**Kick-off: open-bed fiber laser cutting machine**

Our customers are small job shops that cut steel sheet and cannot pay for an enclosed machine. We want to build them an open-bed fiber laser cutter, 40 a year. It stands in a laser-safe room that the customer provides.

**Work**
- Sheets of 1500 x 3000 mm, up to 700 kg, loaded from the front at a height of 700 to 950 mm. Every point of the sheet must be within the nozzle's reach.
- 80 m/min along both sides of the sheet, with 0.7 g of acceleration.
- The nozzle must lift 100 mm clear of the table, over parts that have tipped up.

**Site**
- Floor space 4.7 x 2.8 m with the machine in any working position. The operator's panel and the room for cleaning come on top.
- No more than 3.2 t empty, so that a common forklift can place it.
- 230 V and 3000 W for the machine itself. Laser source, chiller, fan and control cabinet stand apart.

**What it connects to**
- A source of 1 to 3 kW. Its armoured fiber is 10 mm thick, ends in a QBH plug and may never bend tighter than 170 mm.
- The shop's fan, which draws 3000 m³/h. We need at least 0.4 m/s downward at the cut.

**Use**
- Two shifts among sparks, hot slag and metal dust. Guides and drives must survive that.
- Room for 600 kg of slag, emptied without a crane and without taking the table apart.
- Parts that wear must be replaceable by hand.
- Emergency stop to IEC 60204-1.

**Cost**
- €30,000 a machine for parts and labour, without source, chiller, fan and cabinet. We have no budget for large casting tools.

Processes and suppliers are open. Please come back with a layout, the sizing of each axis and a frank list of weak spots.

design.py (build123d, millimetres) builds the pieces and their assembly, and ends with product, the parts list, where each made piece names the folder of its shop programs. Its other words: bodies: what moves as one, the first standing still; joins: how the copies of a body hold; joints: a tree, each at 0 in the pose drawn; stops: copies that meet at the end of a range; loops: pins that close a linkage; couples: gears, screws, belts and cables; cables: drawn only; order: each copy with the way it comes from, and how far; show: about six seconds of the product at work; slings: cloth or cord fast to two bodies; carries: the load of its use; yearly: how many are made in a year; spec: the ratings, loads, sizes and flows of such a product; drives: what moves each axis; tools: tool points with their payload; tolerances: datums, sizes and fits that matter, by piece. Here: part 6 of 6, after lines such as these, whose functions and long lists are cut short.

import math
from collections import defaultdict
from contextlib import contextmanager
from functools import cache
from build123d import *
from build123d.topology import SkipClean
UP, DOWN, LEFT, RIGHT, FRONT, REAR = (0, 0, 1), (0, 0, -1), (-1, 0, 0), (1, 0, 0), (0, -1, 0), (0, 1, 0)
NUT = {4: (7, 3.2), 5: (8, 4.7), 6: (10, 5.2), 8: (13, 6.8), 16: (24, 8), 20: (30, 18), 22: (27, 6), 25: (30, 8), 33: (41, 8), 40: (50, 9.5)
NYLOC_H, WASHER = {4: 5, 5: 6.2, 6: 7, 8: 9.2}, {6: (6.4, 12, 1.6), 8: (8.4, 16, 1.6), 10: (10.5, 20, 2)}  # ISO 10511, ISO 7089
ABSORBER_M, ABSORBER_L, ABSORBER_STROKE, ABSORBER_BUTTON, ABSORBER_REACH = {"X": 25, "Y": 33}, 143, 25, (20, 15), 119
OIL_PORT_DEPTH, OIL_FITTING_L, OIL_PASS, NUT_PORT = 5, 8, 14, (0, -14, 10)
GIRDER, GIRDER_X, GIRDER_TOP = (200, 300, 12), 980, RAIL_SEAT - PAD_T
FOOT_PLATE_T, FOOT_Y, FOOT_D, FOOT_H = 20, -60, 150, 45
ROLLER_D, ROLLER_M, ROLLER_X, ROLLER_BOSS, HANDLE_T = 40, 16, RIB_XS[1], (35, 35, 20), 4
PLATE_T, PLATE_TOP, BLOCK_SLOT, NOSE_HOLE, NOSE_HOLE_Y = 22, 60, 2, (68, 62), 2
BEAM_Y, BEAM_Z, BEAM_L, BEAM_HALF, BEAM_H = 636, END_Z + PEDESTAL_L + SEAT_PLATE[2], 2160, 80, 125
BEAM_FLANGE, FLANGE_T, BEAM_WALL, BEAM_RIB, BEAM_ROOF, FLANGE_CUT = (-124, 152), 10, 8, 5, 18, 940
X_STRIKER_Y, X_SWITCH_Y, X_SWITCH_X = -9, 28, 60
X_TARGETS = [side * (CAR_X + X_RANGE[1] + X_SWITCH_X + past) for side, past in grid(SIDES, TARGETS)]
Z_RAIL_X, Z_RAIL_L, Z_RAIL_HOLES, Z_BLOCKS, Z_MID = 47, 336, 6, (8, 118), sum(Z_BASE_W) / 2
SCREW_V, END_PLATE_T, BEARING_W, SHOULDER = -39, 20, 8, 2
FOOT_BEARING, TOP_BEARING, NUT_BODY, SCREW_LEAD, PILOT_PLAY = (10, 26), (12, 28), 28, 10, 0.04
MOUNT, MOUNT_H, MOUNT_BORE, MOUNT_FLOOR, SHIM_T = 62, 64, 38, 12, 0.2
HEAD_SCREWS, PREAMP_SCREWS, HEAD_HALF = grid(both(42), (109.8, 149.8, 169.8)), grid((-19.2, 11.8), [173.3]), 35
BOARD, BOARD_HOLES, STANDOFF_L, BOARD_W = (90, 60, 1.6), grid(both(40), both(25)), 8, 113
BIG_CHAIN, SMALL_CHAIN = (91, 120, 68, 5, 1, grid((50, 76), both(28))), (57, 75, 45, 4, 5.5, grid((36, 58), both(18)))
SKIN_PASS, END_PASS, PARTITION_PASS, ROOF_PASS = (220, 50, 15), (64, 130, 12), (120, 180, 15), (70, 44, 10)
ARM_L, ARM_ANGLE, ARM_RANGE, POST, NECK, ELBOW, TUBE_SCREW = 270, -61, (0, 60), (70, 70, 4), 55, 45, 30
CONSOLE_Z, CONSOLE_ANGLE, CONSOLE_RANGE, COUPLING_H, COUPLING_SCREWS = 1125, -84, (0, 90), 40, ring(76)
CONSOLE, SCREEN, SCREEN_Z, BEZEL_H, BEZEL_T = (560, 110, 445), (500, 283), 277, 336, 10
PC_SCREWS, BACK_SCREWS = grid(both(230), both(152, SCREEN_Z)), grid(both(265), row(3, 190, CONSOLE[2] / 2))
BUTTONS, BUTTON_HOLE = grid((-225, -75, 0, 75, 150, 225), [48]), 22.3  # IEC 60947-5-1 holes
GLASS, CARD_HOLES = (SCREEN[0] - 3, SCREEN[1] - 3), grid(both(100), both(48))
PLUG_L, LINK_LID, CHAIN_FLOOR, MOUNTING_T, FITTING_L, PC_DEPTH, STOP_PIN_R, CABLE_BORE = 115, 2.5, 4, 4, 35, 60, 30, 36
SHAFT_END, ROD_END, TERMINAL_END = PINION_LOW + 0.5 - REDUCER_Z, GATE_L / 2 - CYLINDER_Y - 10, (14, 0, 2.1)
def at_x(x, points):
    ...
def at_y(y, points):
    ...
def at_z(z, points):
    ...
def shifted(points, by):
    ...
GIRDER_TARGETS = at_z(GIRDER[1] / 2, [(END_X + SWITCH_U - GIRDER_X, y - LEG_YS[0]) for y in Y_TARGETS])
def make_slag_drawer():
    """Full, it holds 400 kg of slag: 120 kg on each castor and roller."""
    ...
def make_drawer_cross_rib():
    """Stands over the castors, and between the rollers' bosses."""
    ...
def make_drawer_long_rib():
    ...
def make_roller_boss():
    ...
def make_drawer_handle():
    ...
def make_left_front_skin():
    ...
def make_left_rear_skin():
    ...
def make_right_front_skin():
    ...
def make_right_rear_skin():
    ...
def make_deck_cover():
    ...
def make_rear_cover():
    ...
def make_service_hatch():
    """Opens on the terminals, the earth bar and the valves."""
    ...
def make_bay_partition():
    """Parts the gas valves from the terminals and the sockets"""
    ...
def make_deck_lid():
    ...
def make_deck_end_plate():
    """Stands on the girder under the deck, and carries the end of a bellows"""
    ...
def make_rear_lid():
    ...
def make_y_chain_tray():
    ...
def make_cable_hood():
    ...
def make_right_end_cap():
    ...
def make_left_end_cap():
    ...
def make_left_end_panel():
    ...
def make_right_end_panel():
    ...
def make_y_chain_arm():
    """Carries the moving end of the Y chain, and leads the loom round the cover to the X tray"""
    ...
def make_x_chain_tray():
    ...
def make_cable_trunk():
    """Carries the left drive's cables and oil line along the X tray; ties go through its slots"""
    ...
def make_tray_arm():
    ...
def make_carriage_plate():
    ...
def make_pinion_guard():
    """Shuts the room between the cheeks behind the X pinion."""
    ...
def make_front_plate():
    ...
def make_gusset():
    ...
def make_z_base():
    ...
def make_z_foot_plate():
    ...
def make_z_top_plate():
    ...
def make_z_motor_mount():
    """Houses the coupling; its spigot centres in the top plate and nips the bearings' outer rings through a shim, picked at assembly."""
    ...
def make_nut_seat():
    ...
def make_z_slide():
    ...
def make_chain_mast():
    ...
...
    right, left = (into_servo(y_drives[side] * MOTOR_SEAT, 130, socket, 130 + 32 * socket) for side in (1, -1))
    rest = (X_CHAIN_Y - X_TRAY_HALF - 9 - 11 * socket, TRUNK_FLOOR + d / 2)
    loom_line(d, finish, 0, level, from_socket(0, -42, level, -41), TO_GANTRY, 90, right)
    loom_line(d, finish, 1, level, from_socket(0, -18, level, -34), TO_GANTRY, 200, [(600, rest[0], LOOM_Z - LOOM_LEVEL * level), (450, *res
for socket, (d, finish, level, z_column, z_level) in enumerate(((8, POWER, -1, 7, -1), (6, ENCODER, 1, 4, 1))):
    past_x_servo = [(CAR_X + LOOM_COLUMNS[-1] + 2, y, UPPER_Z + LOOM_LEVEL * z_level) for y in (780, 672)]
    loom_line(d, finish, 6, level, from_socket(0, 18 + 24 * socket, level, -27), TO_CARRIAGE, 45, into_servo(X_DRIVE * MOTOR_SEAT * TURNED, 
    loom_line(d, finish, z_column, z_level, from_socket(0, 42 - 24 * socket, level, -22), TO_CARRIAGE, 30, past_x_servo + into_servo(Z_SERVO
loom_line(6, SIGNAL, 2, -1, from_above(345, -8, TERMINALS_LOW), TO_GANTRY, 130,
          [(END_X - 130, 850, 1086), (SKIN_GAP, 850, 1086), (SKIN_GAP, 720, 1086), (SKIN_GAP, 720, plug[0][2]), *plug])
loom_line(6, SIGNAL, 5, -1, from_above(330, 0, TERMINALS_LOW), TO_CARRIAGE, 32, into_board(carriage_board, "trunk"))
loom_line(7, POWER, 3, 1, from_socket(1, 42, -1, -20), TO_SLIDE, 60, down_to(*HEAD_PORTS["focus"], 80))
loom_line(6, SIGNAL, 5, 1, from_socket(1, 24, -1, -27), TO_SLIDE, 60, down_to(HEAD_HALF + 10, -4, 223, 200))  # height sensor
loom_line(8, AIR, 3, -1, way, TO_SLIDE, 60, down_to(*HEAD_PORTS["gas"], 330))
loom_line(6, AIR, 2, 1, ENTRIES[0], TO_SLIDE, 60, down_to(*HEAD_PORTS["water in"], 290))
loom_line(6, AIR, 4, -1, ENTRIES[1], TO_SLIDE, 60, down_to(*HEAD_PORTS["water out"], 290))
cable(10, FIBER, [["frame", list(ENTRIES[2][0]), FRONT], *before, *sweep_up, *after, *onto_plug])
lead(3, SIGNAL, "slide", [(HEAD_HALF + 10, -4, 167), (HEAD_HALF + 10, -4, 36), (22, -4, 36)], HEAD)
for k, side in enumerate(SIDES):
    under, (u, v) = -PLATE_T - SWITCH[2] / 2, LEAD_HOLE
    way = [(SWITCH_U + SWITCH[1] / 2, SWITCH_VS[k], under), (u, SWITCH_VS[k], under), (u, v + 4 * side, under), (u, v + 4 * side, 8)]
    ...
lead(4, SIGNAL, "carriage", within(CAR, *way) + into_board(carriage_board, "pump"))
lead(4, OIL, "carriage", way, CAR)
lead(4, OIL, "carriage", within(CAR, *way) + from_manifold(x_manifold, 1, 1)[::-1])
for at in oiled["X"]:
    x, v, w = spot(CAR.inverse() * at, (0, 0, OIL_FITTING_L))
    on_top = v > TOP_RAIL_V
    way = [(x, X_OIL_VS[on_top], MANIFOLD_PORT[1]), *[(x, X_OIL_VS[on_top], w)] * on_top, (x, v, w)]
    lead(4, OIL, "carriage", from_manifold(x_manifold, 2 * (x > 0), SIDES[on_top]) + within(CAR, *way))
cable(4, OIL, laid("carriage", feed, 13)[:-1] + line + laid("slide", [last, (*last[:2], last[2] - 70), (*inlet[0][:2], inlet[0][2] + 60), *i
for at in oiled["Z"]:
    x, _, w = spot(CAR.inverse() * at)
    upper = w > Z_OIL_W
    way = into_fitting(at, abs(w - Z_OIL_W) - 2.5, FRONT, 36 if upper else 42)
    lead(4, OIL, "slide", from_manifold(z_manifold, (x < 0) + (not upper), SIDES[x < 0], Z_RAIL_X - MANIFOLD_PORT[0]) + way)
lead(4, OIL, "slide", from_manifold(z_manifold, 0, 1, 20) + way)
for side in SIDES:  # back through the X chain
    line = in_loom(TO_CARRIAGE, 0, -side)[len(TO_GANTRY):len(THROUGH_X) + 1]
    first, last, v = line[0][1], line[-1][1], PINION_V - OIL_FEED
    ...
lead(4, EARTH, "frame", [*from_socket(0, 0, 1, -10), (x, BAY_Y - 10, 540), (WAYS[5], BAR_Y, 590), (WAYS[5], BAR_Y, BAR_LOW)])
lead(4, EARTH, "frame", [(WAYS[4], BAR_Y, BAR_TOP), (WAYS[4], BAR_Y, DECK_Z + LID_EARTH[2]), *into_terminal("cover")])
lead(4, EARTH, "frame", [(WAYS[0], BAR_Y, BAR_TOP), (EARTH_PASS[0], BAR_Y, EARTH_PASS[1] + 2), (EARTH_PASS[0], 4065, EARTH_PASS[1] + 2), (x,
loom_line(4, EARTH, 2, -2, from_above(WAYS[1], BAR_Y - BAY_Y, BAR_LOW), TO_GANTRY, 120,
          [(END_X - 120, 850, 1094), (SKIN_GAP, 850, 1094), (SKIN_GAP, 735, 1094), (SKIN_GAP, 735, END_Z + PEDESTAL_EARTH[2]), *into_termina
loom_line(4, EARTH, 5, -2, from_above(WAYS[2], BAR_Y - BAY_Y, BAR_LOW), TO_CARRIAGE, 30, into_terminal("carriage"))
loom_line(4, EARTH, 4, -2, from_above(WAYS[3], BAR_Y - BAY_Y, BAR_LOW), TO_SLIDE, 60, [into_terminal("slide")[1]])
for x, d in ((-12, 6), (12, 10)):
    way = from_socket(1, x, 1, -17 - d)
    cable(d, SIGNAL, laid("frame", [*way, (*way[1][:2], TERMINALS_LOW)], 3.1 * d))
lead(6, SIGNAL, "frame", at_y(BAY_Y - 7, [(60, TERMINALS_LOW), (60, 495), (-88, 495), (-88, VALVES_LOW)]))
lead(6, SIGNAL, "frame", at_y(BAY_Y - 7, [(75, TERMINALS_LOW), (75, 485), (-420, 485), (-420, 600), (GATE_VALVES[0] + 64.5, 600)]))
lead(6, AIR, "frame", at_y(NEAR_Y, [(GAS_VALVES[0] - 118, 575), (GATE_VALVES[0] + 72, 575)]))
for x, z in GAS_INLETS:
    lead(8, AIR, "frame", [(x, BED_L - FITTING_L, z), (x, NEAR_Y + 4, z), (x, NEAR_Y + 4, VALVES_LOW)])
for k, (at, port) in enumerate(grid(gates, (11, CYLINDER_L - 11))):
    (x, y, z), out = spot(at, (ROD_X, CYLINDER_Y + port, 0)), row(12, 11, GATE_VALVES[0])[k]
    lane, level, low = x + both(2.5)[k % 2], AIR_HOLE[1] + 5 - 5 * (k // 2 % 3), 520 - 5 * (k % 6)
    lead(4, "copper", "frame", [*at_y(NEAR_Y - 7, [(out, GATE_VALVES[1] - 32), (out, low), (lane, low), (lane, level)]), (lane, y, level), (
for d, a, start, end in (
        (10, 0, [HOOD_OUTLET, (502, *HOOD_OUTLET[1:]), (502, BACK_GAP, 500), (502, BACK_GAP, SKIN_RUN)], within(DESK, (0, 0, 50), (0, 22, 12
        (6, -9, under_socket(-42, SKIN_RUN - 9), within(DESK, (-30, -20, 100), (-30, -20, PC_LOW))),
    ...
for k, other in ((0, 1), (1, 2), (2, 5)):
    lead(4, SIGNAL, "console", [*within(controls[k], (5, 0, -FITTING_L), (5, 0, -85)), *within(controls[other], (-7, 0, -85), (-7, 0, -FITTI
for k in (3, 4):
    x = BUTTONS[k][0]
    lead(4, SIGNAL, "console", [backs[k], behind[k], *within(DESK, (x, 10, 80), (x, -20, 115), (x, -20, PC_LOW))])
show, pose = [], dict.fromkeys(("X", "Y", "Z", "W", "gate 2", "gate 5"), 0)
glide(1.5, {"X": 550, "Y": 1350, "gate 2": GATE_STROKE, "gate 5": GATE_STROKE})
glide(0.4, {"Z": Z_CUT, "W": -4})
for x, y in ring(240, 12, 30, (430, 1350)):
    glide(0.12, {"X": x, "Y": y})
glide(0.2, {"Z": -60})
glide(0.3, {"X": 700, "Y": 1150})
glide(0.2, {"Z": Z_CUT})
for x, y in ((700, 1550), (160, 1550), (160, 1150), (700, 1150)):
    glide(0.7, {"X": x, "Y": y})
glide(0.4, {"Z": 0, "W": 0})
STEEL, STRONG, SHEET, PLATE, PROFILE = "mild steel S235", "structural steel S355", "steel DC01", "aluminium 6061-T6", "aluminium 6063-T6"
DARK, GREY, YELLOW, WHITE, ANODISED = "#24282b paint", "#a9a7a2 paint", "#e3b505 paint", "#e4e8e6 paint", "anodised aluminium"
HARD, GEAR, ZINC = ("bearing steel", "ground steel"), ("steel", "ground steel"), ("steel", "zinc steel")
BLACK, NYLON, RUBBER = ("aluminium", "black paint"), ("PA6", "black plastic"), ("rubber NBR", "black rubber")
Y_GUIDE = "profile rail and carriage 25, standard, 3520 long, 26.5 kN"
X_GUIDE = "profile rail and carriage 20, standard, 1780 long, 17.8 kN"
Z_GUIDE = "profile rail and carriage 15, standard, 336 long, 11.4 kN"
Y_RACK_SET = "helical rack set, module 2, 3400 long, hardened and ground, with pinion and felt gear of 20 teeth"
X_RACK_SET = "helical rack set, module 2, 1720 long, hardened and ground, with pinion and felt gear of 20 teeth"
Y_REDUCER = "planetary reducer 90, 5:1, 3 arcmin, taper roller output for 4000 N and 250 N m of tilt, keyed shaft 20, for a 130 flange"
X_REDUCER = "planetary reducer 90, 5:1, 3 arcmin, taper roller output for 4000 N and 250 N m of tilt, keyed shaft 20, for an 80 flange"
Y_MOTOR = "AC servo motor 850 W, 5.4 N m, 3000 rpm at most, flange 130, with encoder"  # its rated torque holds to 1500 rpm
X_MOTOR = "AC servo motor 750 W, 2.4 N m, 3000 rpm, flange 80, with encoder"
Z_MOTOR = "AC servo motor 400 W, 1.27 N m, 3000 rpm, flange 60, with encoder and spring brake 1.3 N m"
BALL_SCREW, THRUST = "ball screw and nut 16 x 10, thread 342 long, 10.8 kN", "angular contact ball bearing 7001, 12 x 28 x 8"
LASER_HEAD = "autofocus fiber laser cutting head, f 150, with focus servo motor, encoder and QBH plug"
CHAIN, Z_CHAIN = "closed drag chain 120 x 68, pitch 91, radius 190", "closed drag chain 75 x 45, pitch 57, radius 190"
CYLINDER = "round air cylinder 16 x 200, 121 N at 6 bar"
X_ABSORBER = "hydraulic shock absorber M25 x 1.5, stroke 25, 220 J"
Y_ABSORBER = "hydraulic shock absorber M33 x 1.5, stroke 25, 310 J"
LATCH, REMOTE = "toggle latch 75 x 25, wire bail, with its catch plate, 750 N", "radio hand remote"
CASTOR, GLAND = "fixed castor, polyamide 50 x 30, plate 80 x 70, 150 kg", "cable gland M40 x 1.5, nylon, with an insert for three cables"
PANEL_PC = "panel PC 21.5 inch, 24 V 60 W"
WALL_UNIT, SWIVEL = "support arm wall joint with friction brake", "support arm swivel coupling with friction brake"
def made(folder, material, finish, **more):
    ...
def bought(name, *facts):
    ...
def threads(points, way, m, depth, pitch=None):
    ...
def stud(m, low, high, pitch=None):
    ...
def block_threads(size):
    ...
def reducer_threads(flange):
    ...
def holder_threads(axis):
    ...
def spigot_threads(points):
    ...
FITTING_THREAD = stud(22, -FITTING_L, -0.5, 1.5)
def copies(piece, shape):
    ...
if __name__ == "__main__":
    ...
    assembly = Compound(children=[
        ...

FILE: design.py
        *copies("Y servo rotor", make_servo_rotor(130)),  # Y servo rotor
        *copies("Tray arm", make_tray_arm()),  # Tray arm
        *copies("X chain tray", make_x_chain_tray()),  # X chain tray
        *copies("Cable trunk", make_cable_trunk()),  # Cable trunk
        *copies("Clinch nut M5", make_clinch_nut(5)),  # Clinch nut M5
        *copies("Washer M6", make_washer(*WASHER[6])),  # Washer M6
        *copies("Carriage plate", make_carriage_plate()),  # Carriage plate
        *copies("Gusset", make_gusset()),  # Gusset
        *copies("X oiling gear", make_oiling_gear()),  # X oiling gear
        *copies("X oiling axle", make_oiling_axle()),  # X oiling axle
        *copies("Pinion guard", make_pinion_guard()),  # Pinion guard
        *copies("Front plate", make_front_plate()),  # Front plate
        *copies("X reducer output", make_reducer_output()),  # X reducer output
        *copies("X reducer input", make_reducer_input()),  # X reducer input
        *copies("X reducer", make_reducer(80)),  # X reducer
        *copies("X pinion", make_pinion()),  # X pinion
        *copies("X servo", make_servo(80)),  # X servo
        *copies("X servo rotor", make_servo_rotor(80)),  # X servo rotor
        *copies("Z base", make_z_base()),  # Z base
        *copies("Z rail", make_rail(15, Z_RAIL_L, Z_RAIL_HOLES)),  # Z rail
        *copies("Z block", make_guide_block(15)),  # Z block
        *copies("Z foot plate", make_z_foot_plate()),  # Z foot plate
        *copies("Ball screw", make_ball_screw()),  # Ball screw
        *copies("Ball nut", make_ball_nut()),  # Ball nut
        *copies("Nut seat", make_nut_seat()),  # Nut seat
        *copies("Foot bearing inner ring", make_ring(FOOT_BEARING[0], 15.1, BEARING_W)),  # Foot bearing inner ring
        *copies("Foot bearing outer ring", make_ring(15.2, FOOT_BEARING[1], BEARING_W)),  # Foot bearing outer ring
        *copies("Z buffer", make_z_buffer()),  # Z buffer
        *copies("Z top plate", make_z_top_plate()),  # Z top plate
        *copies("Thrust bearing inner ring", make_ring(TOP_BEARING[0], 18, BEARING_W)),  # Thrust bearing inner ring
        *copies("Thrust bearing outer ring", make_ring(18.1, TOP_BEARING[1], BEARING_W)),  # Thrust bearing outer ring
        *copies("Bearing shim", make_washer(TOP_BEARING[1] - 6, TOP_BEARING[1], SHIM_T)),  # Bearing shim
        *copies("Lock nut", make_ring(12, 20, 8)),  # Lock nut
        *copies("Z motor mount", make_z_motor_mount()),  # Z motor mount
        *copies("Shaft coupling", make_coupling()),  # Shaft coupling
        *copies("Z servo", make_servo(60)),  # Z servo
        *copies("Z servo rotor", make_servo_rotor(60)),  # Z servo rotor
        *copies("Z slide", make_z_slide()),  # Z slide
        *copies("Chain mast", make_chain_mast()),  # Chain mast
        *copies("Cutting head", make_cutting_head()),  # Cutting head
        *copies("Lens carrier", make_lens_carrier()),  # Lens carrier
        *copies("Nozzle", make_nozzle()),  # Nozzle
        *copies("Ceramic ring", make_ring(10, 26, 7)),  # Ceramic ring
        *copies("Fiber plug", make_fiber_plug()),  # Fiber plug
        *copies("Preamplifier", make_preamplifier()),  # Preamplifier
        *copies("Z roof", make_z_roof()),  # Z roof
        *copies("Z partition", make_z_partition()),  # Z partition
        *copies("Clinch nut M3", make_clinch_nut(3)),  # Clinch nut M3
        *copies("X chain shelf", make_x_chain_shelf()),  # X chain shelf
        *copies("Z cheek", make_z_cheek()),  # Z cheek
        *copies("Latch catch", make_latch_catch()),  # Latch catch
        *copies("Nyloc nut M4", make_nyloc_nut(4)),  # Nyloc nut M4
        *copies("Partition grommet", make_grommet(*PARTITION_PASS)),  # Partition grommet
        *copies("Roof grommet", make_grommet(*ROOF_PASS)),  # Roof grommet
        *copies("Oil pump", make_oil_pump()),  # Oil pump
        *copies("Nyloc nut M5", make_nyloc_nut(5)),  # Nyloc nut M5
        *copies("Left Z panel", make_left_z_panel()),  # Left Z panel
        *copies("Right Z panel", make_right_z_panel()),  # Right Z panel
        *copies("Z chain bracket", make_z_chain_bracket()),  # Z chain bracket
        *copies("Terminal board", make_terminal_board()),  # Terminal board
        *copies("Gas valve block", make_gas_valves()),  # Gas valve block
        *copies("Gate valve island", make_gate_valves()),  # Gate valve island
        *copies("Earth bar", make_earth_bar()),  # Earth bar
        *copies("Left front skin", make_left_front_skin()),  # Left front skin
        *copies("Left rear skin", make_left_rear_skin()),  # Left rear skin
        *copies("Right front skin", make_right_front_skin()),  # Right front skin
        *copies("Right rear skin", make_right_rear_skin()),  # Right rear skin
        *copies("Skin grommet", make_grommet(*SKIN_PASS)),  # Skin grommet
        *copies("Deck cover", make_deck_cover()),  # Deck cover
        *copies("Deck lid", make_deck_lid()),  # Deck lid
        *copies("Deck end plate", make_deck_end_plate()),  # Deck end plate
        *copies("Ball transfer", make_ball_transfer()),  # Ball transfer
        *copies("Cable gland", make_cable_gland()),  # Cable gland
        *copies("Gland nut", make_nut(40)),  # Gland nut
        *copies("Rear cover", make_rear_cover()),  # Rear cover
        *copies("Rear lid", make_rear_lid()),  # Rear lid
        *copies("Bay partition", make_bay_partition()),  # Bay partition
        *copies("Bay grommet", make_grommet(*ROOF_PASS)),  # Bay grommet
        *copies("Rear socket", make_rear_socket()),  # Rear socket
        *copies("Cable entry frame", make_entry_frame()),  # Cable entry frame
        *copies("Gas inlet", make_gas_inlet()),  # Gas inlet
        *copies("Panel nut", make_nut(22)),  # Panel nut
        *copies("Service hatch", make_service_hatch()),  # Service hatch
        *copies("Front Y bellows", make_y_bellows(*Y_GAPS["Front"])),  # Front Y bellows
        *copies("Rear Y bellows", make_y_bellows(*Y_GAPS["Rear"])),  # Rear Y bellows
        *copies("Left X bellows", make_x_bellows(*X_GAPS[-1])),  # Left X bellows
        *copies("Right X bellows", make_x_bellows(*X_GAPS[1])),  # Right X bellows
        *copies("Left end cap", make_left_end_cap()),  # Left end cap
        *copies("Left end panel", make_left_end_panel()),  # Left end panel
        *copies("Right end cap", make_right_end_cap()),  # Right end cap
        *copies("Right end panel", make_right_end_panel()),  # Right end panel
        *copies("Y chain tray", make_y_chain_tray()),  # Y chain tray
        *copies("Y chain arm", make_y_chain_arm()),  # Y chain arm
        *copies("Chain fixed end", make_chain_end(BIG_CHAIN, -1, -1)),  # Chain fixed end
        *copies("Chain moving end", make_chain_end(BIG_CHAIN, 1, 1)),  # Chain moving end
        *copies("Chain link", make_chain_link(BIG_CHAIN)),  # Chain link
        *copies("Chain pin", make_chain_pin()),  # Chain pin
        *copies("Z chain fixed end", make_chain_end(SMALL_CHAIN, -1, 1)),  # Z chain fixed end
        *copies("Z chain moving end", make_chain_end(SMALL_CHAIN, 1, 1)),  # Z chain moving end
        *copies("Z chain link", make_chain_link(SMALL_CHAIN)),  # Z chain link
        *copies("Cable hood", make_cable_hood()),  # Cable hood
        *copies("Head hood", make_head_hood()),  # Head hood
        *copies("Hood peg", make_hood_peg()),  # Hood peg
        *copies("Hood lid", make_hood_lid()),  # Hood lid
        *copies("Window gasket", make_window_gasket()),  # Window gasket
        *copies("Filter window", make_filter_window()),  # Filter window
        *copies("Hood latch", make_hood_latch()),  # Hood latch
        *copies("Wall joint", make_wall_joint()),  # Wall joint
        *copies("Wall joint knuckle", make_wall_knuckle()),  # Wall joint knuckle
        *copies("Console arm", make_console_arm()),  # Console arm
        *copies("Arm elbow", make_arm_elbow()),  # Arm elbow
        *copies("Console post", make_console_post()),  # Console post
        *copies("Post coupling", make_post_coupling()),  # Post coupling
        *copies("Console flange", make_console_flange()),  # Console flange
        *copies("Console case", make_console_case()),  # Console case
        *copies("Console base", make_console_base()),  # Console base
        *copies("Tray hanger", make_tray_hanger()),  # Tray hanger
        *copies("Keyboard tray", make_keyboard_tray()),  # Keyboard tray
        *copies("Screen tape", make_screen_tape()),  # Screen tape
        *copies("Panel PC", make_panel_pc()),  # Panel PC
        *copies("Screen", make_screen()),  # Screen
        *copies("Motion card", make_motion_card()),  # Motion card
        *copies("Key switch", make_key_switch()),  # Key switch
        *copies("Start button", make_push_button()),  # Start button
        *copies("Stop button", make_push_button()),  # Stop button
        *copies("USB port", make_usb_port()),  # USB port
        *copies("Emergency stop disc", make_ring(BUTTON_HOLE, 60, 1)),  # Emergency stop disc
        *copies("Emergency stop button", make_emergency_stop()),  # Emergency stop button
        *copies("Console back", make_console_back()),  # Console back
        *copies("Keyboard", make_keyboard()),  # Keyboard
        *copies("Mouse", make_mouse()),  # Mouse
        *copies("Remote", make_remote()),  # Remote
        *copies("Remote keypad", make_remote_keypad()),  # Remote keypad
        *copies("Slag drawer", make_slag_drawer()),  # Slag drawer
        *copies("Drawer handle", make_drawer_handle()),  # Drawer handle
        *copies("Drawer cross rib", make_drawer_cross_rib()),  # Drawer cross rib
        *copies("Drawer long rib", make_drawer_long_rib()),  # Drawer long rib
        *copies("Roller boss", make_roller_boss()),  # Roller boss
        *copies("Drawer roller", make_drawer_roller()),  # Drawer roller
        *copies("Castor fork", make_fixed_castor_bracket()),  # Castor fork
        *copies("Castor wheel", make_fixed_castor_wheel()),  # Castor wheel
        *copies("Button screw M3x6, thread lock", make_button_screw(3, 6)),  # Button screw M3x6, thread lock
        *copies("Button screw M4x6, thread lock", make_button_screw(4, 6)),  # Button screw M4x6, thread lock
        *copies("Button screw M4x8, thread lock", make_button_screw(4, 8)),  # Button screw M4x8, thread lock
        *copies("Button screw M4x10, thread lock", make_button_screw(4, 10)),  # Button screw M4x10, thread lock
        *copies("Button screw M5x10, thread lock", make_button_screw(5, 10)),  # Button screw M5x10, thread lock
        *copies("Button screw M6x16, thread lock", make_button_screw(6, 16)),  # Button screw M6x16, thread lock
        *copies("Button screw M8x16, thread lock", make_button_screw(8, 16)),  # Button screw M8x16, thread lock

        *copies("Button screw M8x20, thread lock", make_button_screw(8, 20)),  # Button screw M8x20, thread lock
        *copies("Cap screw M3x16", make_cap_screw(3, 16)),  # Cap screw M3x16
        *copies("Cap screw M4x8", make_cap_screw(4, 8)),  # Cap screw M4x8
        *copies("Cap screw M4x12", make_cap_screw(4, 12)),  # Cap screw M4x12
        *copies("Cap screw M4x16", make_cap_screw(4, 16)),  # Cap screw M4x16
        *copies("Cap screw M4x30", make_cap_screw(4, 30)),  # Cap screw M4x30
        *copies("Cap screw M5x16", make_cap_screw(5, 16)),  # Cap screw M5x16
        *copies("Cap screw M5x20", make_cap_screw(5, 20)),  # Cap screw M5x20
        *copies("Cap screw M5x80", make_cap_screw(5, 80)),  # Cap screw M5x80
        *copies("Cap screw M6x16", make_cap_screw(6, 16)),  # Cap screw M6x16
        *copies("Cap screw M6x20", make_cap_screw(6, 20)),  # Cap screw M6x20
        *copies("Cap screw M6x20, thread lock", make_cap_screw(6, 20)),  # Cap screw M6x20, thread lock
        *copies("Cap screw M6x25", make_cap_screw(6, 25)),  # Cap screw M6x25
        *copies("Cap screw M6x30", make_cap_screw(6, 30)),  # Cap screw M6x30
        *copies("Cap screw M8x12, thread lock", make_cap_screw(8, 12)),  # Cap screw M8x12, thread lock
        *copies("Cap screw M8x25", make_cap_screw(8, 25)),  # Cap screw M8x25
        *copies("Cap screw M8x30", make_cap_screw(8, 30)),  # Cap screw M8x30
        *copies("Cap screw M8x40", make_cap_screw(8, 40)),  # Cap screw M8x40
        *copies("Cap screw M10x20", make_cap_screw(10, 20)),  # Cap screw M10x20
        *copies("Cap screw M10x25", make_cap_screw(10, 25)),  # Cap screw M10x25
        *copies("Cap screw M10x40", make_cap_screw(10, 40)),  # Cap screw M10x40
    ])

product = {
    "name": "Fiber laser cutting machine, gantry robot 1500 x 3000",
    "yearly": 40,
    "pieces": {
        "Foot plate": made("foot_plate", STEEL, DARK),
        "Leg": made("leg", STEEL, DARK),
        "Cross member": made("cross_member", STEEL, DARK),
        "Long sill": made("long_sill", STEEL, DARK),
        "Short sill": made("short_sill", STEEL, DARK),
        "Left girder": made("left_girder", STEEL, DARK),
        "Right girder": made("right_girder", STEEL, DARK, threads=threads(GIRDER_TARGETS, UP, 8, GIRDER[2])),
        "Front bulkhead": made("front_bulkhead", STEEL, DARK),
        "Rear bulkhead": made("rear_bulkhead", STEEL, DARK),
        "Fume duct": made("fume_duct", STEEL, DARK),
        "Duct plate": made("duct_plate", STEEL, DARK),
        "Duct spigot": made("duct_spigot", STEEL, DARK),
        "Gate guide": made("gate_guide", STEEL, DARK),
        "Cylinder lug": made("cylinder_lug", STEEL, DARK),
        "Table seat": made("table_seat", STEEL, DARK),
        "Spark shield": made("spark_shield", STEEL, DARK),
        "Rail pad": made("rail_pad", STEEL, DARK),
        "Short rail pad": made("short_rail_pad", STEEL, DARK),
        "Track guard": made("track_guard", STEEL, DARK),
        "Skin bracket": made("skin_bracket", STEEL, DARK),
        "Cover lug": made("cover_lug", STEEL, DARK),
        "Cable hook": made("cable_hook", SHEET, DARK),
        "Console pad": made("console_pad", STEEL, DARK),
        "Hopper side": made("hopper_side", STEEL, DARK),
        "Front chute": made("front_chute", STEEL, DARK),
        "Middle chute": made("middle_chute", STEEL, DARK),
        "Rear chute": made("rear_chute", STEEL, DARK),
        "End wall": made("end_wall", SHEET, DARK),
        "Zone wall": made("zone_wall", SHEET, DARK),
        "Drawer runner": made("drawer_runner", STEEL, DARK),
        "Runner stop": made("runner_stop", STEEL, DARK),
        "Levelling foot": bought("machine levelling foot M20, base 150, 2000 kg", "cast iron", "black paint", 4500, stud(20, FOOT_H, 150)),
        "Nut M20": bought("ISO4032 M20"),
        "Gate cylinder": bought(CYLINDER, "aluminium", "aluminium", 110, stud(16, -16, 0, 1.5)),
        "Gate cylinder rod": bought(CYLINDER, "stainless steel", "chrome", 65, stud(6, ROD_END, ROD_END + 18)),
        "Nose nut": bought("ISO4035 M16x1.5"),
        "Nut M6": bought("ISO4032 M6"),
        "Duct gate": made("duct_gate", SHEET, "zinc steel"),
        "Nyloc nut M6": bought("ISO7040 M6"),
        "Dowel": bought("ISO2338 8x24"),
        "Y rail": bought(Y_GUIDE, *HARD, 11300),
        "Y block": bought(Y_GUIDE, *HARD, 510, block_threads(25)),
        "Oil fitting": bought("oil line fitting M4, tube 4", "brass", "brass", 3, stud(4, 1.5 - OIL_PORT_DEPTH, 0)),
        "Y rack": bought(Y_RACK_SET, *GEAR, 13900),
        "Stop block": made("stop_block", STEEL, "blackened steel"),
        "Y absorber holder": made("y_absorber_holder", STEEL, "blackened steel", threads=holder_threads("Y")),
        "X absorber holder": made("x_absorber_holder", STEEL, "blackened steel", threads=holder_threads("X")),
        "X shock absorber": bought(X_ABSORBER, "steel", "blackened steel", 260, stud(ABSORBER_M["X"], -ABSORBER_L, -ABSORBER_BUTTON[1] - ABSORBER_STROKE)),
        "Y shock absorber": bought(Y_ABSORBER, "steel", "blackened steel", 480, stud(ABSORBER_M["Y"], -ABSORBER_L, -ABSORBER_BUTTON[1] - ABSORBER_STROKE)),
        "X shock absorber rod": bought(X_ABSORBER, "steel", "chrome", 50),
        "Y shock absorber rod": bought(Y_ABSORBER, "steel", "chrome", 50),
        "X absorber nut": bought("lock nut M25 x 1.5", *ZINC, 18, threads([(0, 0, 0)], DOWN, ABSORBER_M["X"], NUT[ABSORBER_M["X"]][1])),
        "Y absorber nut": bought("lock nut M33 x 1.5", *ZINC, 38, threads([(0, 0, 0)], DOWN, ABSORBER_M["Y"], NUT[ABSORBER_M["Y"]][1])),
        "Nut M8": bought("ISO4032 M8"),
        "Target bolt": bought("ISO4017 M8x45"),
        "Table bearer": made("table_bearer", STEEL, DARK),
        "Table side": made("table_side", STEEL, DARK),
        "Table end": made("table_end", STEEL, DARK),
        "Slat comb": made("slat_comb", STEEL, DARK),
        "Sheet stop": made("sheet_stop", STEEL, DARK),
        "Side stop": made("side_stop", STEEL, DARK),
        "Washer M10": bought("ISO7089 M10"),
        "Ring terminal": bought("bare ring terminal 2.5 mm2, M4", "copper, tinned", "tin", 1.2),
        "Slat": made("slat", STEEL, "blackened steel"),  # oiled mill scale
        "Edge strip": made("edge_strip", SHEET, YELLOW),
        "Table apron": made("table_apron", SHEET, YELLOW),
        "Left saddle": made("left_saddle", PLATE, DARK),
        "Pedestal": made("pedestal", PLATE, ANODISED),
        "Seat plate": made("seat_plate", STEEL, DARK),
        "Oil manifold": bought("metering manifold for oil, five outlets, tube 4", "aluminium", "aluminium", 70),
        "Y oiling gear": bought(Y_RACK_SET, "felt", "red felt", 12),
        "Y oiling axle": bought(Y_RACK_SET, *ZINC, 55, stud(8, PLATE_TOP - PLATE_T, PLATE_TOP - 4)),
        "Left end housing": made("left_end_housing", SHEET, GREY),
        "Clinch nut M4": bought("CLINCH M4"),
        "Housing foot": made("housing_foot", STEEL, GREY),
        "Tube grommet": bought("silicone grommet, hole 22, bore 18, for 2 mm sheet", "silicone", "black rubber", 2),
        "End grommet": bought("rubber grommet strip for 2 mm sheet, 370 long", *RUBBER, 8),
        "Y reducer output": bought(Y_REDUCER, *GEAR, 900, threads([(0, 0, SHAFT_END)], DOWN, 6, 16)),
        "Y reducer input": bought(Y_REDUCER, *GEAR, 300),
        "Y reducer": bought(Y_REDUCER, "steel", "aluminium", 3300, reducer_threads(130)),
        "Drive plate": made("drive_plate", PLATE, ANODISED),
        "Y pinion": bought(Y_RACK_SET, *GEAR, 260),
        "Pinion retainer": made("pinion_retainer", STRONG, "blackened steel"),
        "Jack block": made("jack_block", STEEL, "blackened steel"),
        "Jack screw, thread lock": bought("ISO4026 M6x20"),
        "Washer M8": bought("ISO7089 M8"),
        "Right saddle": made("right_saddle", PLATE, DARK),
        "Limit switch": bought("inductive proximity switch, 5 mm, PNP NC, 24 V", "PBT", "orange plastic", 25),
        "Right end housing": made("right_end_housing", SHEET, GREY),
        "Standoff": bought("hexagon standoff M3 x 8, male and female", "brass", "brass", 2, stud(3, -5, 0) + threads([(0, 0, STANDOFF_L)], UP, 3, 6)),
        "Junction board": made("junction_board", "FR4", "green plastic"),
        "Beam": made("beam", PROFILE, "black anodised aluminium", threads=threads([(x, X_SWITCH_Y, BEAM_H) for x in X_TARGETS], UP, 8, BEAM_ROOF)),
        "X rail": bought(X_GUIDE, *HARD, 3930),
        "X block": bought(X_GUIDE, *HARD, 300, block_threads(20)),
        "X rack": bought(X_RACK_SET, *GEAR, 7000),
        "Left bellows wall": made("left_bellows_wall", SHEET, GREY),
        "Right bellows wall": made("right_bellows_wall", SHEET, GREY),
        "Y servo": bought(Y_MOTOR, *BLACK, 4000),
        "Y servo rotor": bought(Y_MOTOR, *GEAR, 1500),
        "Tray arm": made("tray_arm", STRONG, DARK),
        "X chain tray": made("x_chain_tray", SHEET, DARK),
        "Cable trunk": made("cable_trunk", SHEET, DARK),
        "Clinch nut M5": bought("CLINCH M5"),
        "Washer M6": bought("ISO7089 M6"),
        "Carriage plate": made("carriage_plate", PLATE, ANODISED),
        "Gusset": made("gusset", PLATE, ANODISED),
        "X oiling gear": bought(X_RACK_SET, "felt", "red felt", 12),
        "X oiling axle": bought(X_RACK_SET, *ZINC, 55, stud(8, PLATE_TOP - PLATE_T, PLATE_TOP - 4)),
        "Pinion guard": made("pinion_guard", SHEET, DARK),
        "Front plate": made("front_plate", PLATE, ANODISED),
        "X reducer output": bought(X_REDUCER, *GEAR, 900, threads([(0, 0, SHAFT_END)], DOWN, 6, 16)),
        "X reducer input": bought(X_REDUCER, *GEAR, 300),
        "X reducer": bought(X_REDUCER, "steel", "aluminium", 2900, reducer_threads(80)),
        "X pinion": bought(X_RACK_SET, *GEAR, 260),
        "X servo": bought(X_MOTOR, *BLACK, 2000),
        "X servo rotor": bought(X_MOTOR, *GEAR, 700),
        "Z base": made("z_base", PLATE, ANODISED),
        "Z rail": bought(Z_GUIDE, *HARD, 490),
        "Z block": bought(Z_GUIDE, *HARD, 180, block_threads(15)),
        "Z foot plate": made("z_foot_plate", PLATE, ANODISED),
        "Ball screw": bought(BALL_SCREW, *HARD, 580, stud(12, 2 * BEARING_W, 26, 1)),
        "Ball nut": bought(BALL_SCREW, *HARD, 240, threads([NUT_PORT], UP, 4, OIL_PORT_DEPTH)),
        "Nut seat": made("nut_seat", PLATE, ANODISED),
        "Foot bearing inner ring": bought("BEARING 6000"),
        "Foot bearing outer ring": bought("BEARING 6000"),
        "Z buffer": bought("rubber buffer 15 x 15, stud M4", *RUBBER, 6, stud(4, -8, 0)),
        "Z top plate": made("z_top_plate", PLATE, ANODISED),
        "Thrust bearing inner ring": bought(THRUST, *HARD, 8),
        "Thrust bearing outer ring": bought(THRUST, *HARD, 15),
        "Bearing shim": bought("shim ring 22 x 28 x 0.2", *GEAR, 0.4),
        "Lock nut": bought("precision lock nut M12 x 1", *ZINC, 12, threads([(0, 0, 8)], UP, 12, 8, 1)),
        "Z motor mount": made("z_motor_mount", PLATE, ANODISED),
        "Shaft coupling": bought("flexible clamp coupling 30 x 35, bores 10 and 14, 7.5 N m", "aluminium", "aluminium", 55),
        "Z servo": bought(Z_MOTOR, *BLACK, 1300),
        "Z servo rotor": bought(Z_MOTOR, *GEAR, 400),
        "Z slide": made("z_slide", PLATE, ANODISED),
        "Chain mast": made("chain_mast", PLATE, ANODISED),
        "Cutting head": bought(LASER_HEAD, "aluminium", "black anodised aluminium", 3900, threads(at_x(HEAD_HALF, PREAMP_SCREWS), RIGHT, 3, 6)),
        "Lens carrier": bought(LASER_HEAD, "aluminium", "aluminium", 90),
        "Nozzle": bought(LASER_HEAD, "copper", "copper", 30),
        "Ceramic ring": bought(LASER_HEAD, "ceramic", "white plastic", 12),
        "Fiber plug": bought(LASER_HEAD, "stainless steel", "chrome", 400),
        "Preamplifier": bought("preamplifier of the capacitive height sensor", "aluminium", "aluminium", 90),
        "Z roof": made("z_roof", SHEET, GREY),
        "Z partition": made("z_partition", SHEET, GREY),
        "Clinch nut M3": bought("CLINCH M3"),
        "X chain shelf": made("x_chain_shelf", STEEL, GREY),
        "Z cheek": made("z_cheek", SHEET, GREY),
        "Latch catch": bought(LATCH, *ZINC, 7),
        "Nyloc nut M4": bought("ISO10511 M4"),
        "Partition grommet": bought("rubber grommet strip for 2 mm sheet, 575 long", *RUBBER, 12),
        "Roof grommet": bought("rubber grommet strip for 2 mm sheet, 210 long", *RUBBER, 5),
        "Oil pump": bought("timed oil pump 24 V 20 W with metering valves, 0.7 l", "ABS", "grey plastic", 1300),
        "Nyloc nut M5": bought("ISO7040 M5"),
        "Left Z panel": made("left_z_panel", SHEET, GREY),
        "Right Z panel": made("right_z_panel", SHEET, GREY),
        "Z chain bracket": made("z_chain_bracket", SHEET, GREY),
        "Terminal board": bought("terminal board of the motion card, 315 x 128 x 60, 24 V", "PA6", "green plastic", 1100),
        "Gas valve block": bought("gas manifold with three solenoid valves and a proportional valve, 24 V, 25 bar", "aluminium", "aluminium", 2600),
        "Gate valve island": bought("valve island, six solenoid valves 5/2, 24 V, with a regulator set to 6 bar", "aluminium", "aluminium", 1200),
        "Earth bar": bought("earth terminal bar, six ways", "brass", "brass", 120),
        "Left front skin": made("left_front_skin", SHEET, DARK),
        "Left rear skin": made("left_rear_skin", SHEET, DARK),
        "Right front skin": made("right_front_skin", SHEET, DARK),
        "Right rear skin": made("right_rear_skin", SHEET, DARK),
        "Skin grommet": bought("rubber grommet strip for 2 mm sheet, 515 long", *RUBBER, 11),
        "Deck cover": made("deck_cover", SHEET, DARK),
        "Deck lid": made("deck_lid", STEEL, DARK),
        "Deck end plate": made("deck_end_plate", STEEL, DARK),
        "Ball transfer": bought("flanged ball transfer unit with a solid steel housing, ball 30, 350 kg", "steel", "chrome", 450),
        "Cable gland": bought(GLAND, *NYLON, 80, stud(40, -14, 0, 1.5)),
        "Gland nut": bought("nylon lock nut M40 x 1.5", *NYLON, 10, threads([(0, 0, 0)], DOWN, 40, NUT[40][1], 1.5)),
        "Rear cover": made("rear_cover", SHEET, DARK),
        "Rear lid": made("rear_lid", STEEL, DARK),
        "Bay partition": made("bay_partition", SHEET, DARK),
        "Bay grommet": bought("rubber grommet strip for 2 mm sheet, 210 long", *RUBBER, 5),
        "Rear socket": bought("power inlet, heavy-duty modular connector, size 24B, keyed, 500 V 16 A", "aluminium", "grey paint", 550),
        "Cable entry frame": bought("split cable entry frame with strain relief grommets", *NYLON, 100),
        "Gas inlet": bought("bulkhead fitting M22, hose 8", "brass", "brass", 120, FITTING_THREAD),
        "Panel nut": bought("panel nut M22 x 1.5", *ZINC, 10, threads([(0, 0, 6)], UP, 22, 6, 1.5)),
        "Service hatch": made("service_hatch", SHEET, DARK),
        "Front Y bellows": bought("flame-resistant way cover bellows with PVC stiffeners, 166 x 49, 80 pleats, front", "fabric", "black fabric", 480),
        "Rear Y bellows": bought("flame-resistant way cover bellows with PVC stiffeners, 166 x 49, 80 pleats, rear", "fabric", "black fabric", 480),
        "Left X bellows": bought("flame-resistant way cover bellows with PVC stiffeners, 286 x 179, 38 pleats, left", "fabric", "black fabric", 620),
        "Right X bellows": bought("flame-resistant way cover bellows with PVC stiffeners, 286 x 179, 38 pleats, right", "fabric", "black fabric", 620),
        "Left end cap": made("left_end_cap", SHEET, YELLOW),
        "Left end panel": made("left_end_panel", SHEET, GREY),
        "Right end cap": made("right_end_cap", SHEET, YELLOW),
        "Right end panel": made("right_end_panel", SHEET, GREY),
        "Y chain tray": made("y_chain_tray", STEEL, DARK),
        "Y chain arm": made("y_chain_arm", STEEL, GREY),
        "Chain fixed end": bought(CHAIN, *NYLON, 170),
        "Chain moving end": bought(CHAIN, *NYLON, 170),
        "Chain link": bought(CHAIN, *NYLON, 190),
        "Chain pin": bought(CHAIN, "PA6", "#d9d21e plastic", 4),
        "Z chain fixed end": bought(Z_CHAIN, *NYLON, 85),
        "Z chain moving end": bought(Z_CHAIN, *NYLON, 85),
        "Z chain link": bought(Z_CHAIN, *NYLON, 60),
        "Cable hood": made("cable_hood", SHEET, DARK),
        "Head hood": made("head_hood", SHEET, YELLOW),
        "Hood peg": made("hood_peg", STEEL, YELLOW),
        "Hood lid": made("hood_lid", SHEET, YELLOW),
        "Window gasket": made("window_gasket", "rubber EPDM", "black rubber"),
        "Filter window": made("filter_window", "acrylic", "#2c331c plastic"),
        "Hood latch": bought(LATCH, *ZINC, 27),
        "Wall joint": bought(WALL_UNIT, *BLACK, 1400),
        "Wall joint knuckle": bought(WALL_UNIT, *BLACK, 1400, spigot_threads([(NECK + TUBE_SCREW, 0)])),
        "Console arm": made("console_arm", PROFILE, ANODISED),
        "Arm elbow": bought("support arm elbow for tube 70 x 70", *BLACK, 1600, spigot_threads([(-ELBOW - TUBE_SCREW, 0), (0, ELBOW + TUBE_SCREW)])),
        "Console post": made("console_post", PROFILE, ANODISED),
        "Post coupling": bought(SWIVEL, "aluminium", "aluminium", 700, spigot_threads([(0, -TUBE_SCREW)])),
        "Console flange": bought(SWIVEL, "aluminium", "aluminium", 280, threads(at_z(0, COUPLING_SCREWS), UP, 6, 12)),
        "Console case": made("console_case", SHEET, WHITE),
        "Console base": made("console_base", STEEL, WHITE),
        "Tray hanger": made("tray_hanger", STRONG, WHITE),
        "Keyboard tray": made("keyboard_tray", SHEET, WHITE),
        "Screen tape": bought(PANEL_PC, "foam", "black foam", 5),
        "Panel PC": bought(PANEL_PC, "aluminium", WHITE, 6000, threads(at_y(0, shifted(PC_SCREWS, (0, -SCREEN_Z))), REAR, 4, 7) + threads(at_y(PC_DEPTH, CARD_HOLES), REAR, 3, 7)),
        "Screen": bought(PANEL_PC, "glass", "#2b2b2e plastic", 700),
        "Motion card": bought("motion control card, four axes", "FR4", "green plastic", 130),
        "Key switch": bought("panel key switch 22 mm, 1 NO", *NYLON, 45, FITTING_THREAD),
        "Start button": bought("push button 22 mm, green, 1 NO", "PA6", "#0f7a55 plastic", 35, FITTING_THREAD),
        "Stop button": bought("push button 22 mm, red, 1 NC", "PA6", "#8f1630 plastic", 35, FITTING_THREAD),
        "USB port": bought("USB panel socket 22 mm", "aluminium", "aluminium", 25, FITTING_THREAD),
        "Emergency stop disc": bought("yellow legend disc 60 for an emergency stop", "ABS", "yellow plastic", 3),
        "Emergency stop button": bought("mushroom emergency stop switch M22, two NC channels", "PA6", "red plastic", 56, FITTING_THREAD),
        "Console back": made("console_back", SHEET, WHITE),
        "Keyboard": bought("wireless keyboard", "ABS", "#dfe2e0 plastic", 700),
        "Mouse": bought("wireless mouse", "ABS", "black plastic", 100),
        "Remote": bought(REMOTE, "ABS", "#d9482b plastic", 230),
        "Remote keypad": bought(REMOTE, "ABS", "#d5d8d2 plastic", 20),
        "Slag drawer": made("slag_drawer", STEEL, YELLOW),
        "Drawer handle": made("drawer_handle", STEEL, WHITE),
        "Drawer cross rib": made("drawer_cross_rib", STEEL, YELLOW),
        "Drawer long rib": made("drawer_long_rib", STEEL, YELLOW),
        "Roller boss": made("roller_boss", STEEL, YELLOW),
        "Drawer roller": bought("stud track roller 40 x 30, M16 x 1.5", *ZINC, 360, stud(ROLLER_M, -ROLLER_BOSS[2], 0)),
        "Castor fork": bought(CASTOR, *ZINC, 220),
        "Castor wheel": bought(CASTOR, *NYLON, 50),
        **{name: bought(name.partition(",")[0].replace("Cap screw", "ISO4762").replace("Button screw", "ISO7380")) for name in places if name.startswith(("Cap screw", "Button screw"))},
    },
    "bodies": bodies,
    "joins": joins,
    "joints": joints,
    "stops": stops,
    "loops": loops,
    "couples": couples,
    "slings": slings,
    "drives": drives,
    "tools": [{"on": "Nozzle-1", "at": spot(HEAD), "payload_kg": 2}],

    # The cabinet, the laser source and the chiller stand on their own; their lines end at the rear sockets and the entry frame.
    # Rails: 3 x 230 V from the cabinet's main switch, transformer and 16 A breaker through two contactors to the servo drivers, whose outputs come in at socket 1;
    #   24 V, fused 10 A, from the cabinet's supply (socket 2) to the terminal board and the PC; 24 V, 2 A, from the terminal board to each junction board.
    # Earth, 2.5 mm2 (d 4): socket 1 to the bar on the bed, and from there to rear cover, table, gantry, Z housing and slide; each servo has its own in its power cable.
    # Y servos, 6.9 A and 17 A peak: a driver each; 4 x 1.5 mm2 (d 10) and encoder (d 6), socket 1, Y chain.
    # X servo, 4.4 A and 13.4 A peak, and Z servo, 2.8 A and 8.5 A peak: a driver each; 4 x 0.75 mm2 (d 8) and encoder (d 6), socket 1, Y and X chains.
    # Z brake, 24 V 0.3 A: the Z driver's brake relay, a pair in the Z power cable.
    # Focus servo, 24 V 4 A, with its encoder: its driver; hybrid cable (d 7), socket 2, all three chains.
    # Height sensor: nozzle, coax (d 3), preamplifier, cable (d 6) through all three chains, socket 2, height controller.
    # Limit switches, 2 on Y at the gantry's board and 4 on X and Z at the carriage's: leads (d 3), then 8 x 0.34 mm2 (d 6) to the terminal board's inputs.
    # Oil pump, 24 V 0.8 A: an output of the terminal board, by the carriage's board. Gas and gate valves, 24 V 0.2 A each: its outputs (d 6).
    # Emergency stop: two channels (d 6, with the key, start and stop buttons), socket 2, to the safety relay. It drops the laser's enable and has the drivers brake
    #   at once, and drops both contactors 0.5 s later (stop category 1).
    # Motion card: 62 cores (d 10) to the terminal board, and from there (d 10) by socket 2 to the drivers.
    "cables": cables,
    "order": order,
    "show": show,
    "carries": [{"on": slats, "newtons": 6900}],  # a full sheet of 700 kg
    "tolerances": {"together": [["Beam", "Seat plate"], ["Z base", "Front plate"], ["Z base", "Z foot plate"], ["Z base", "Z top plate"]]},
    "spec": {"grams": 2600000, "volts": 230, "watts": 3000},
}
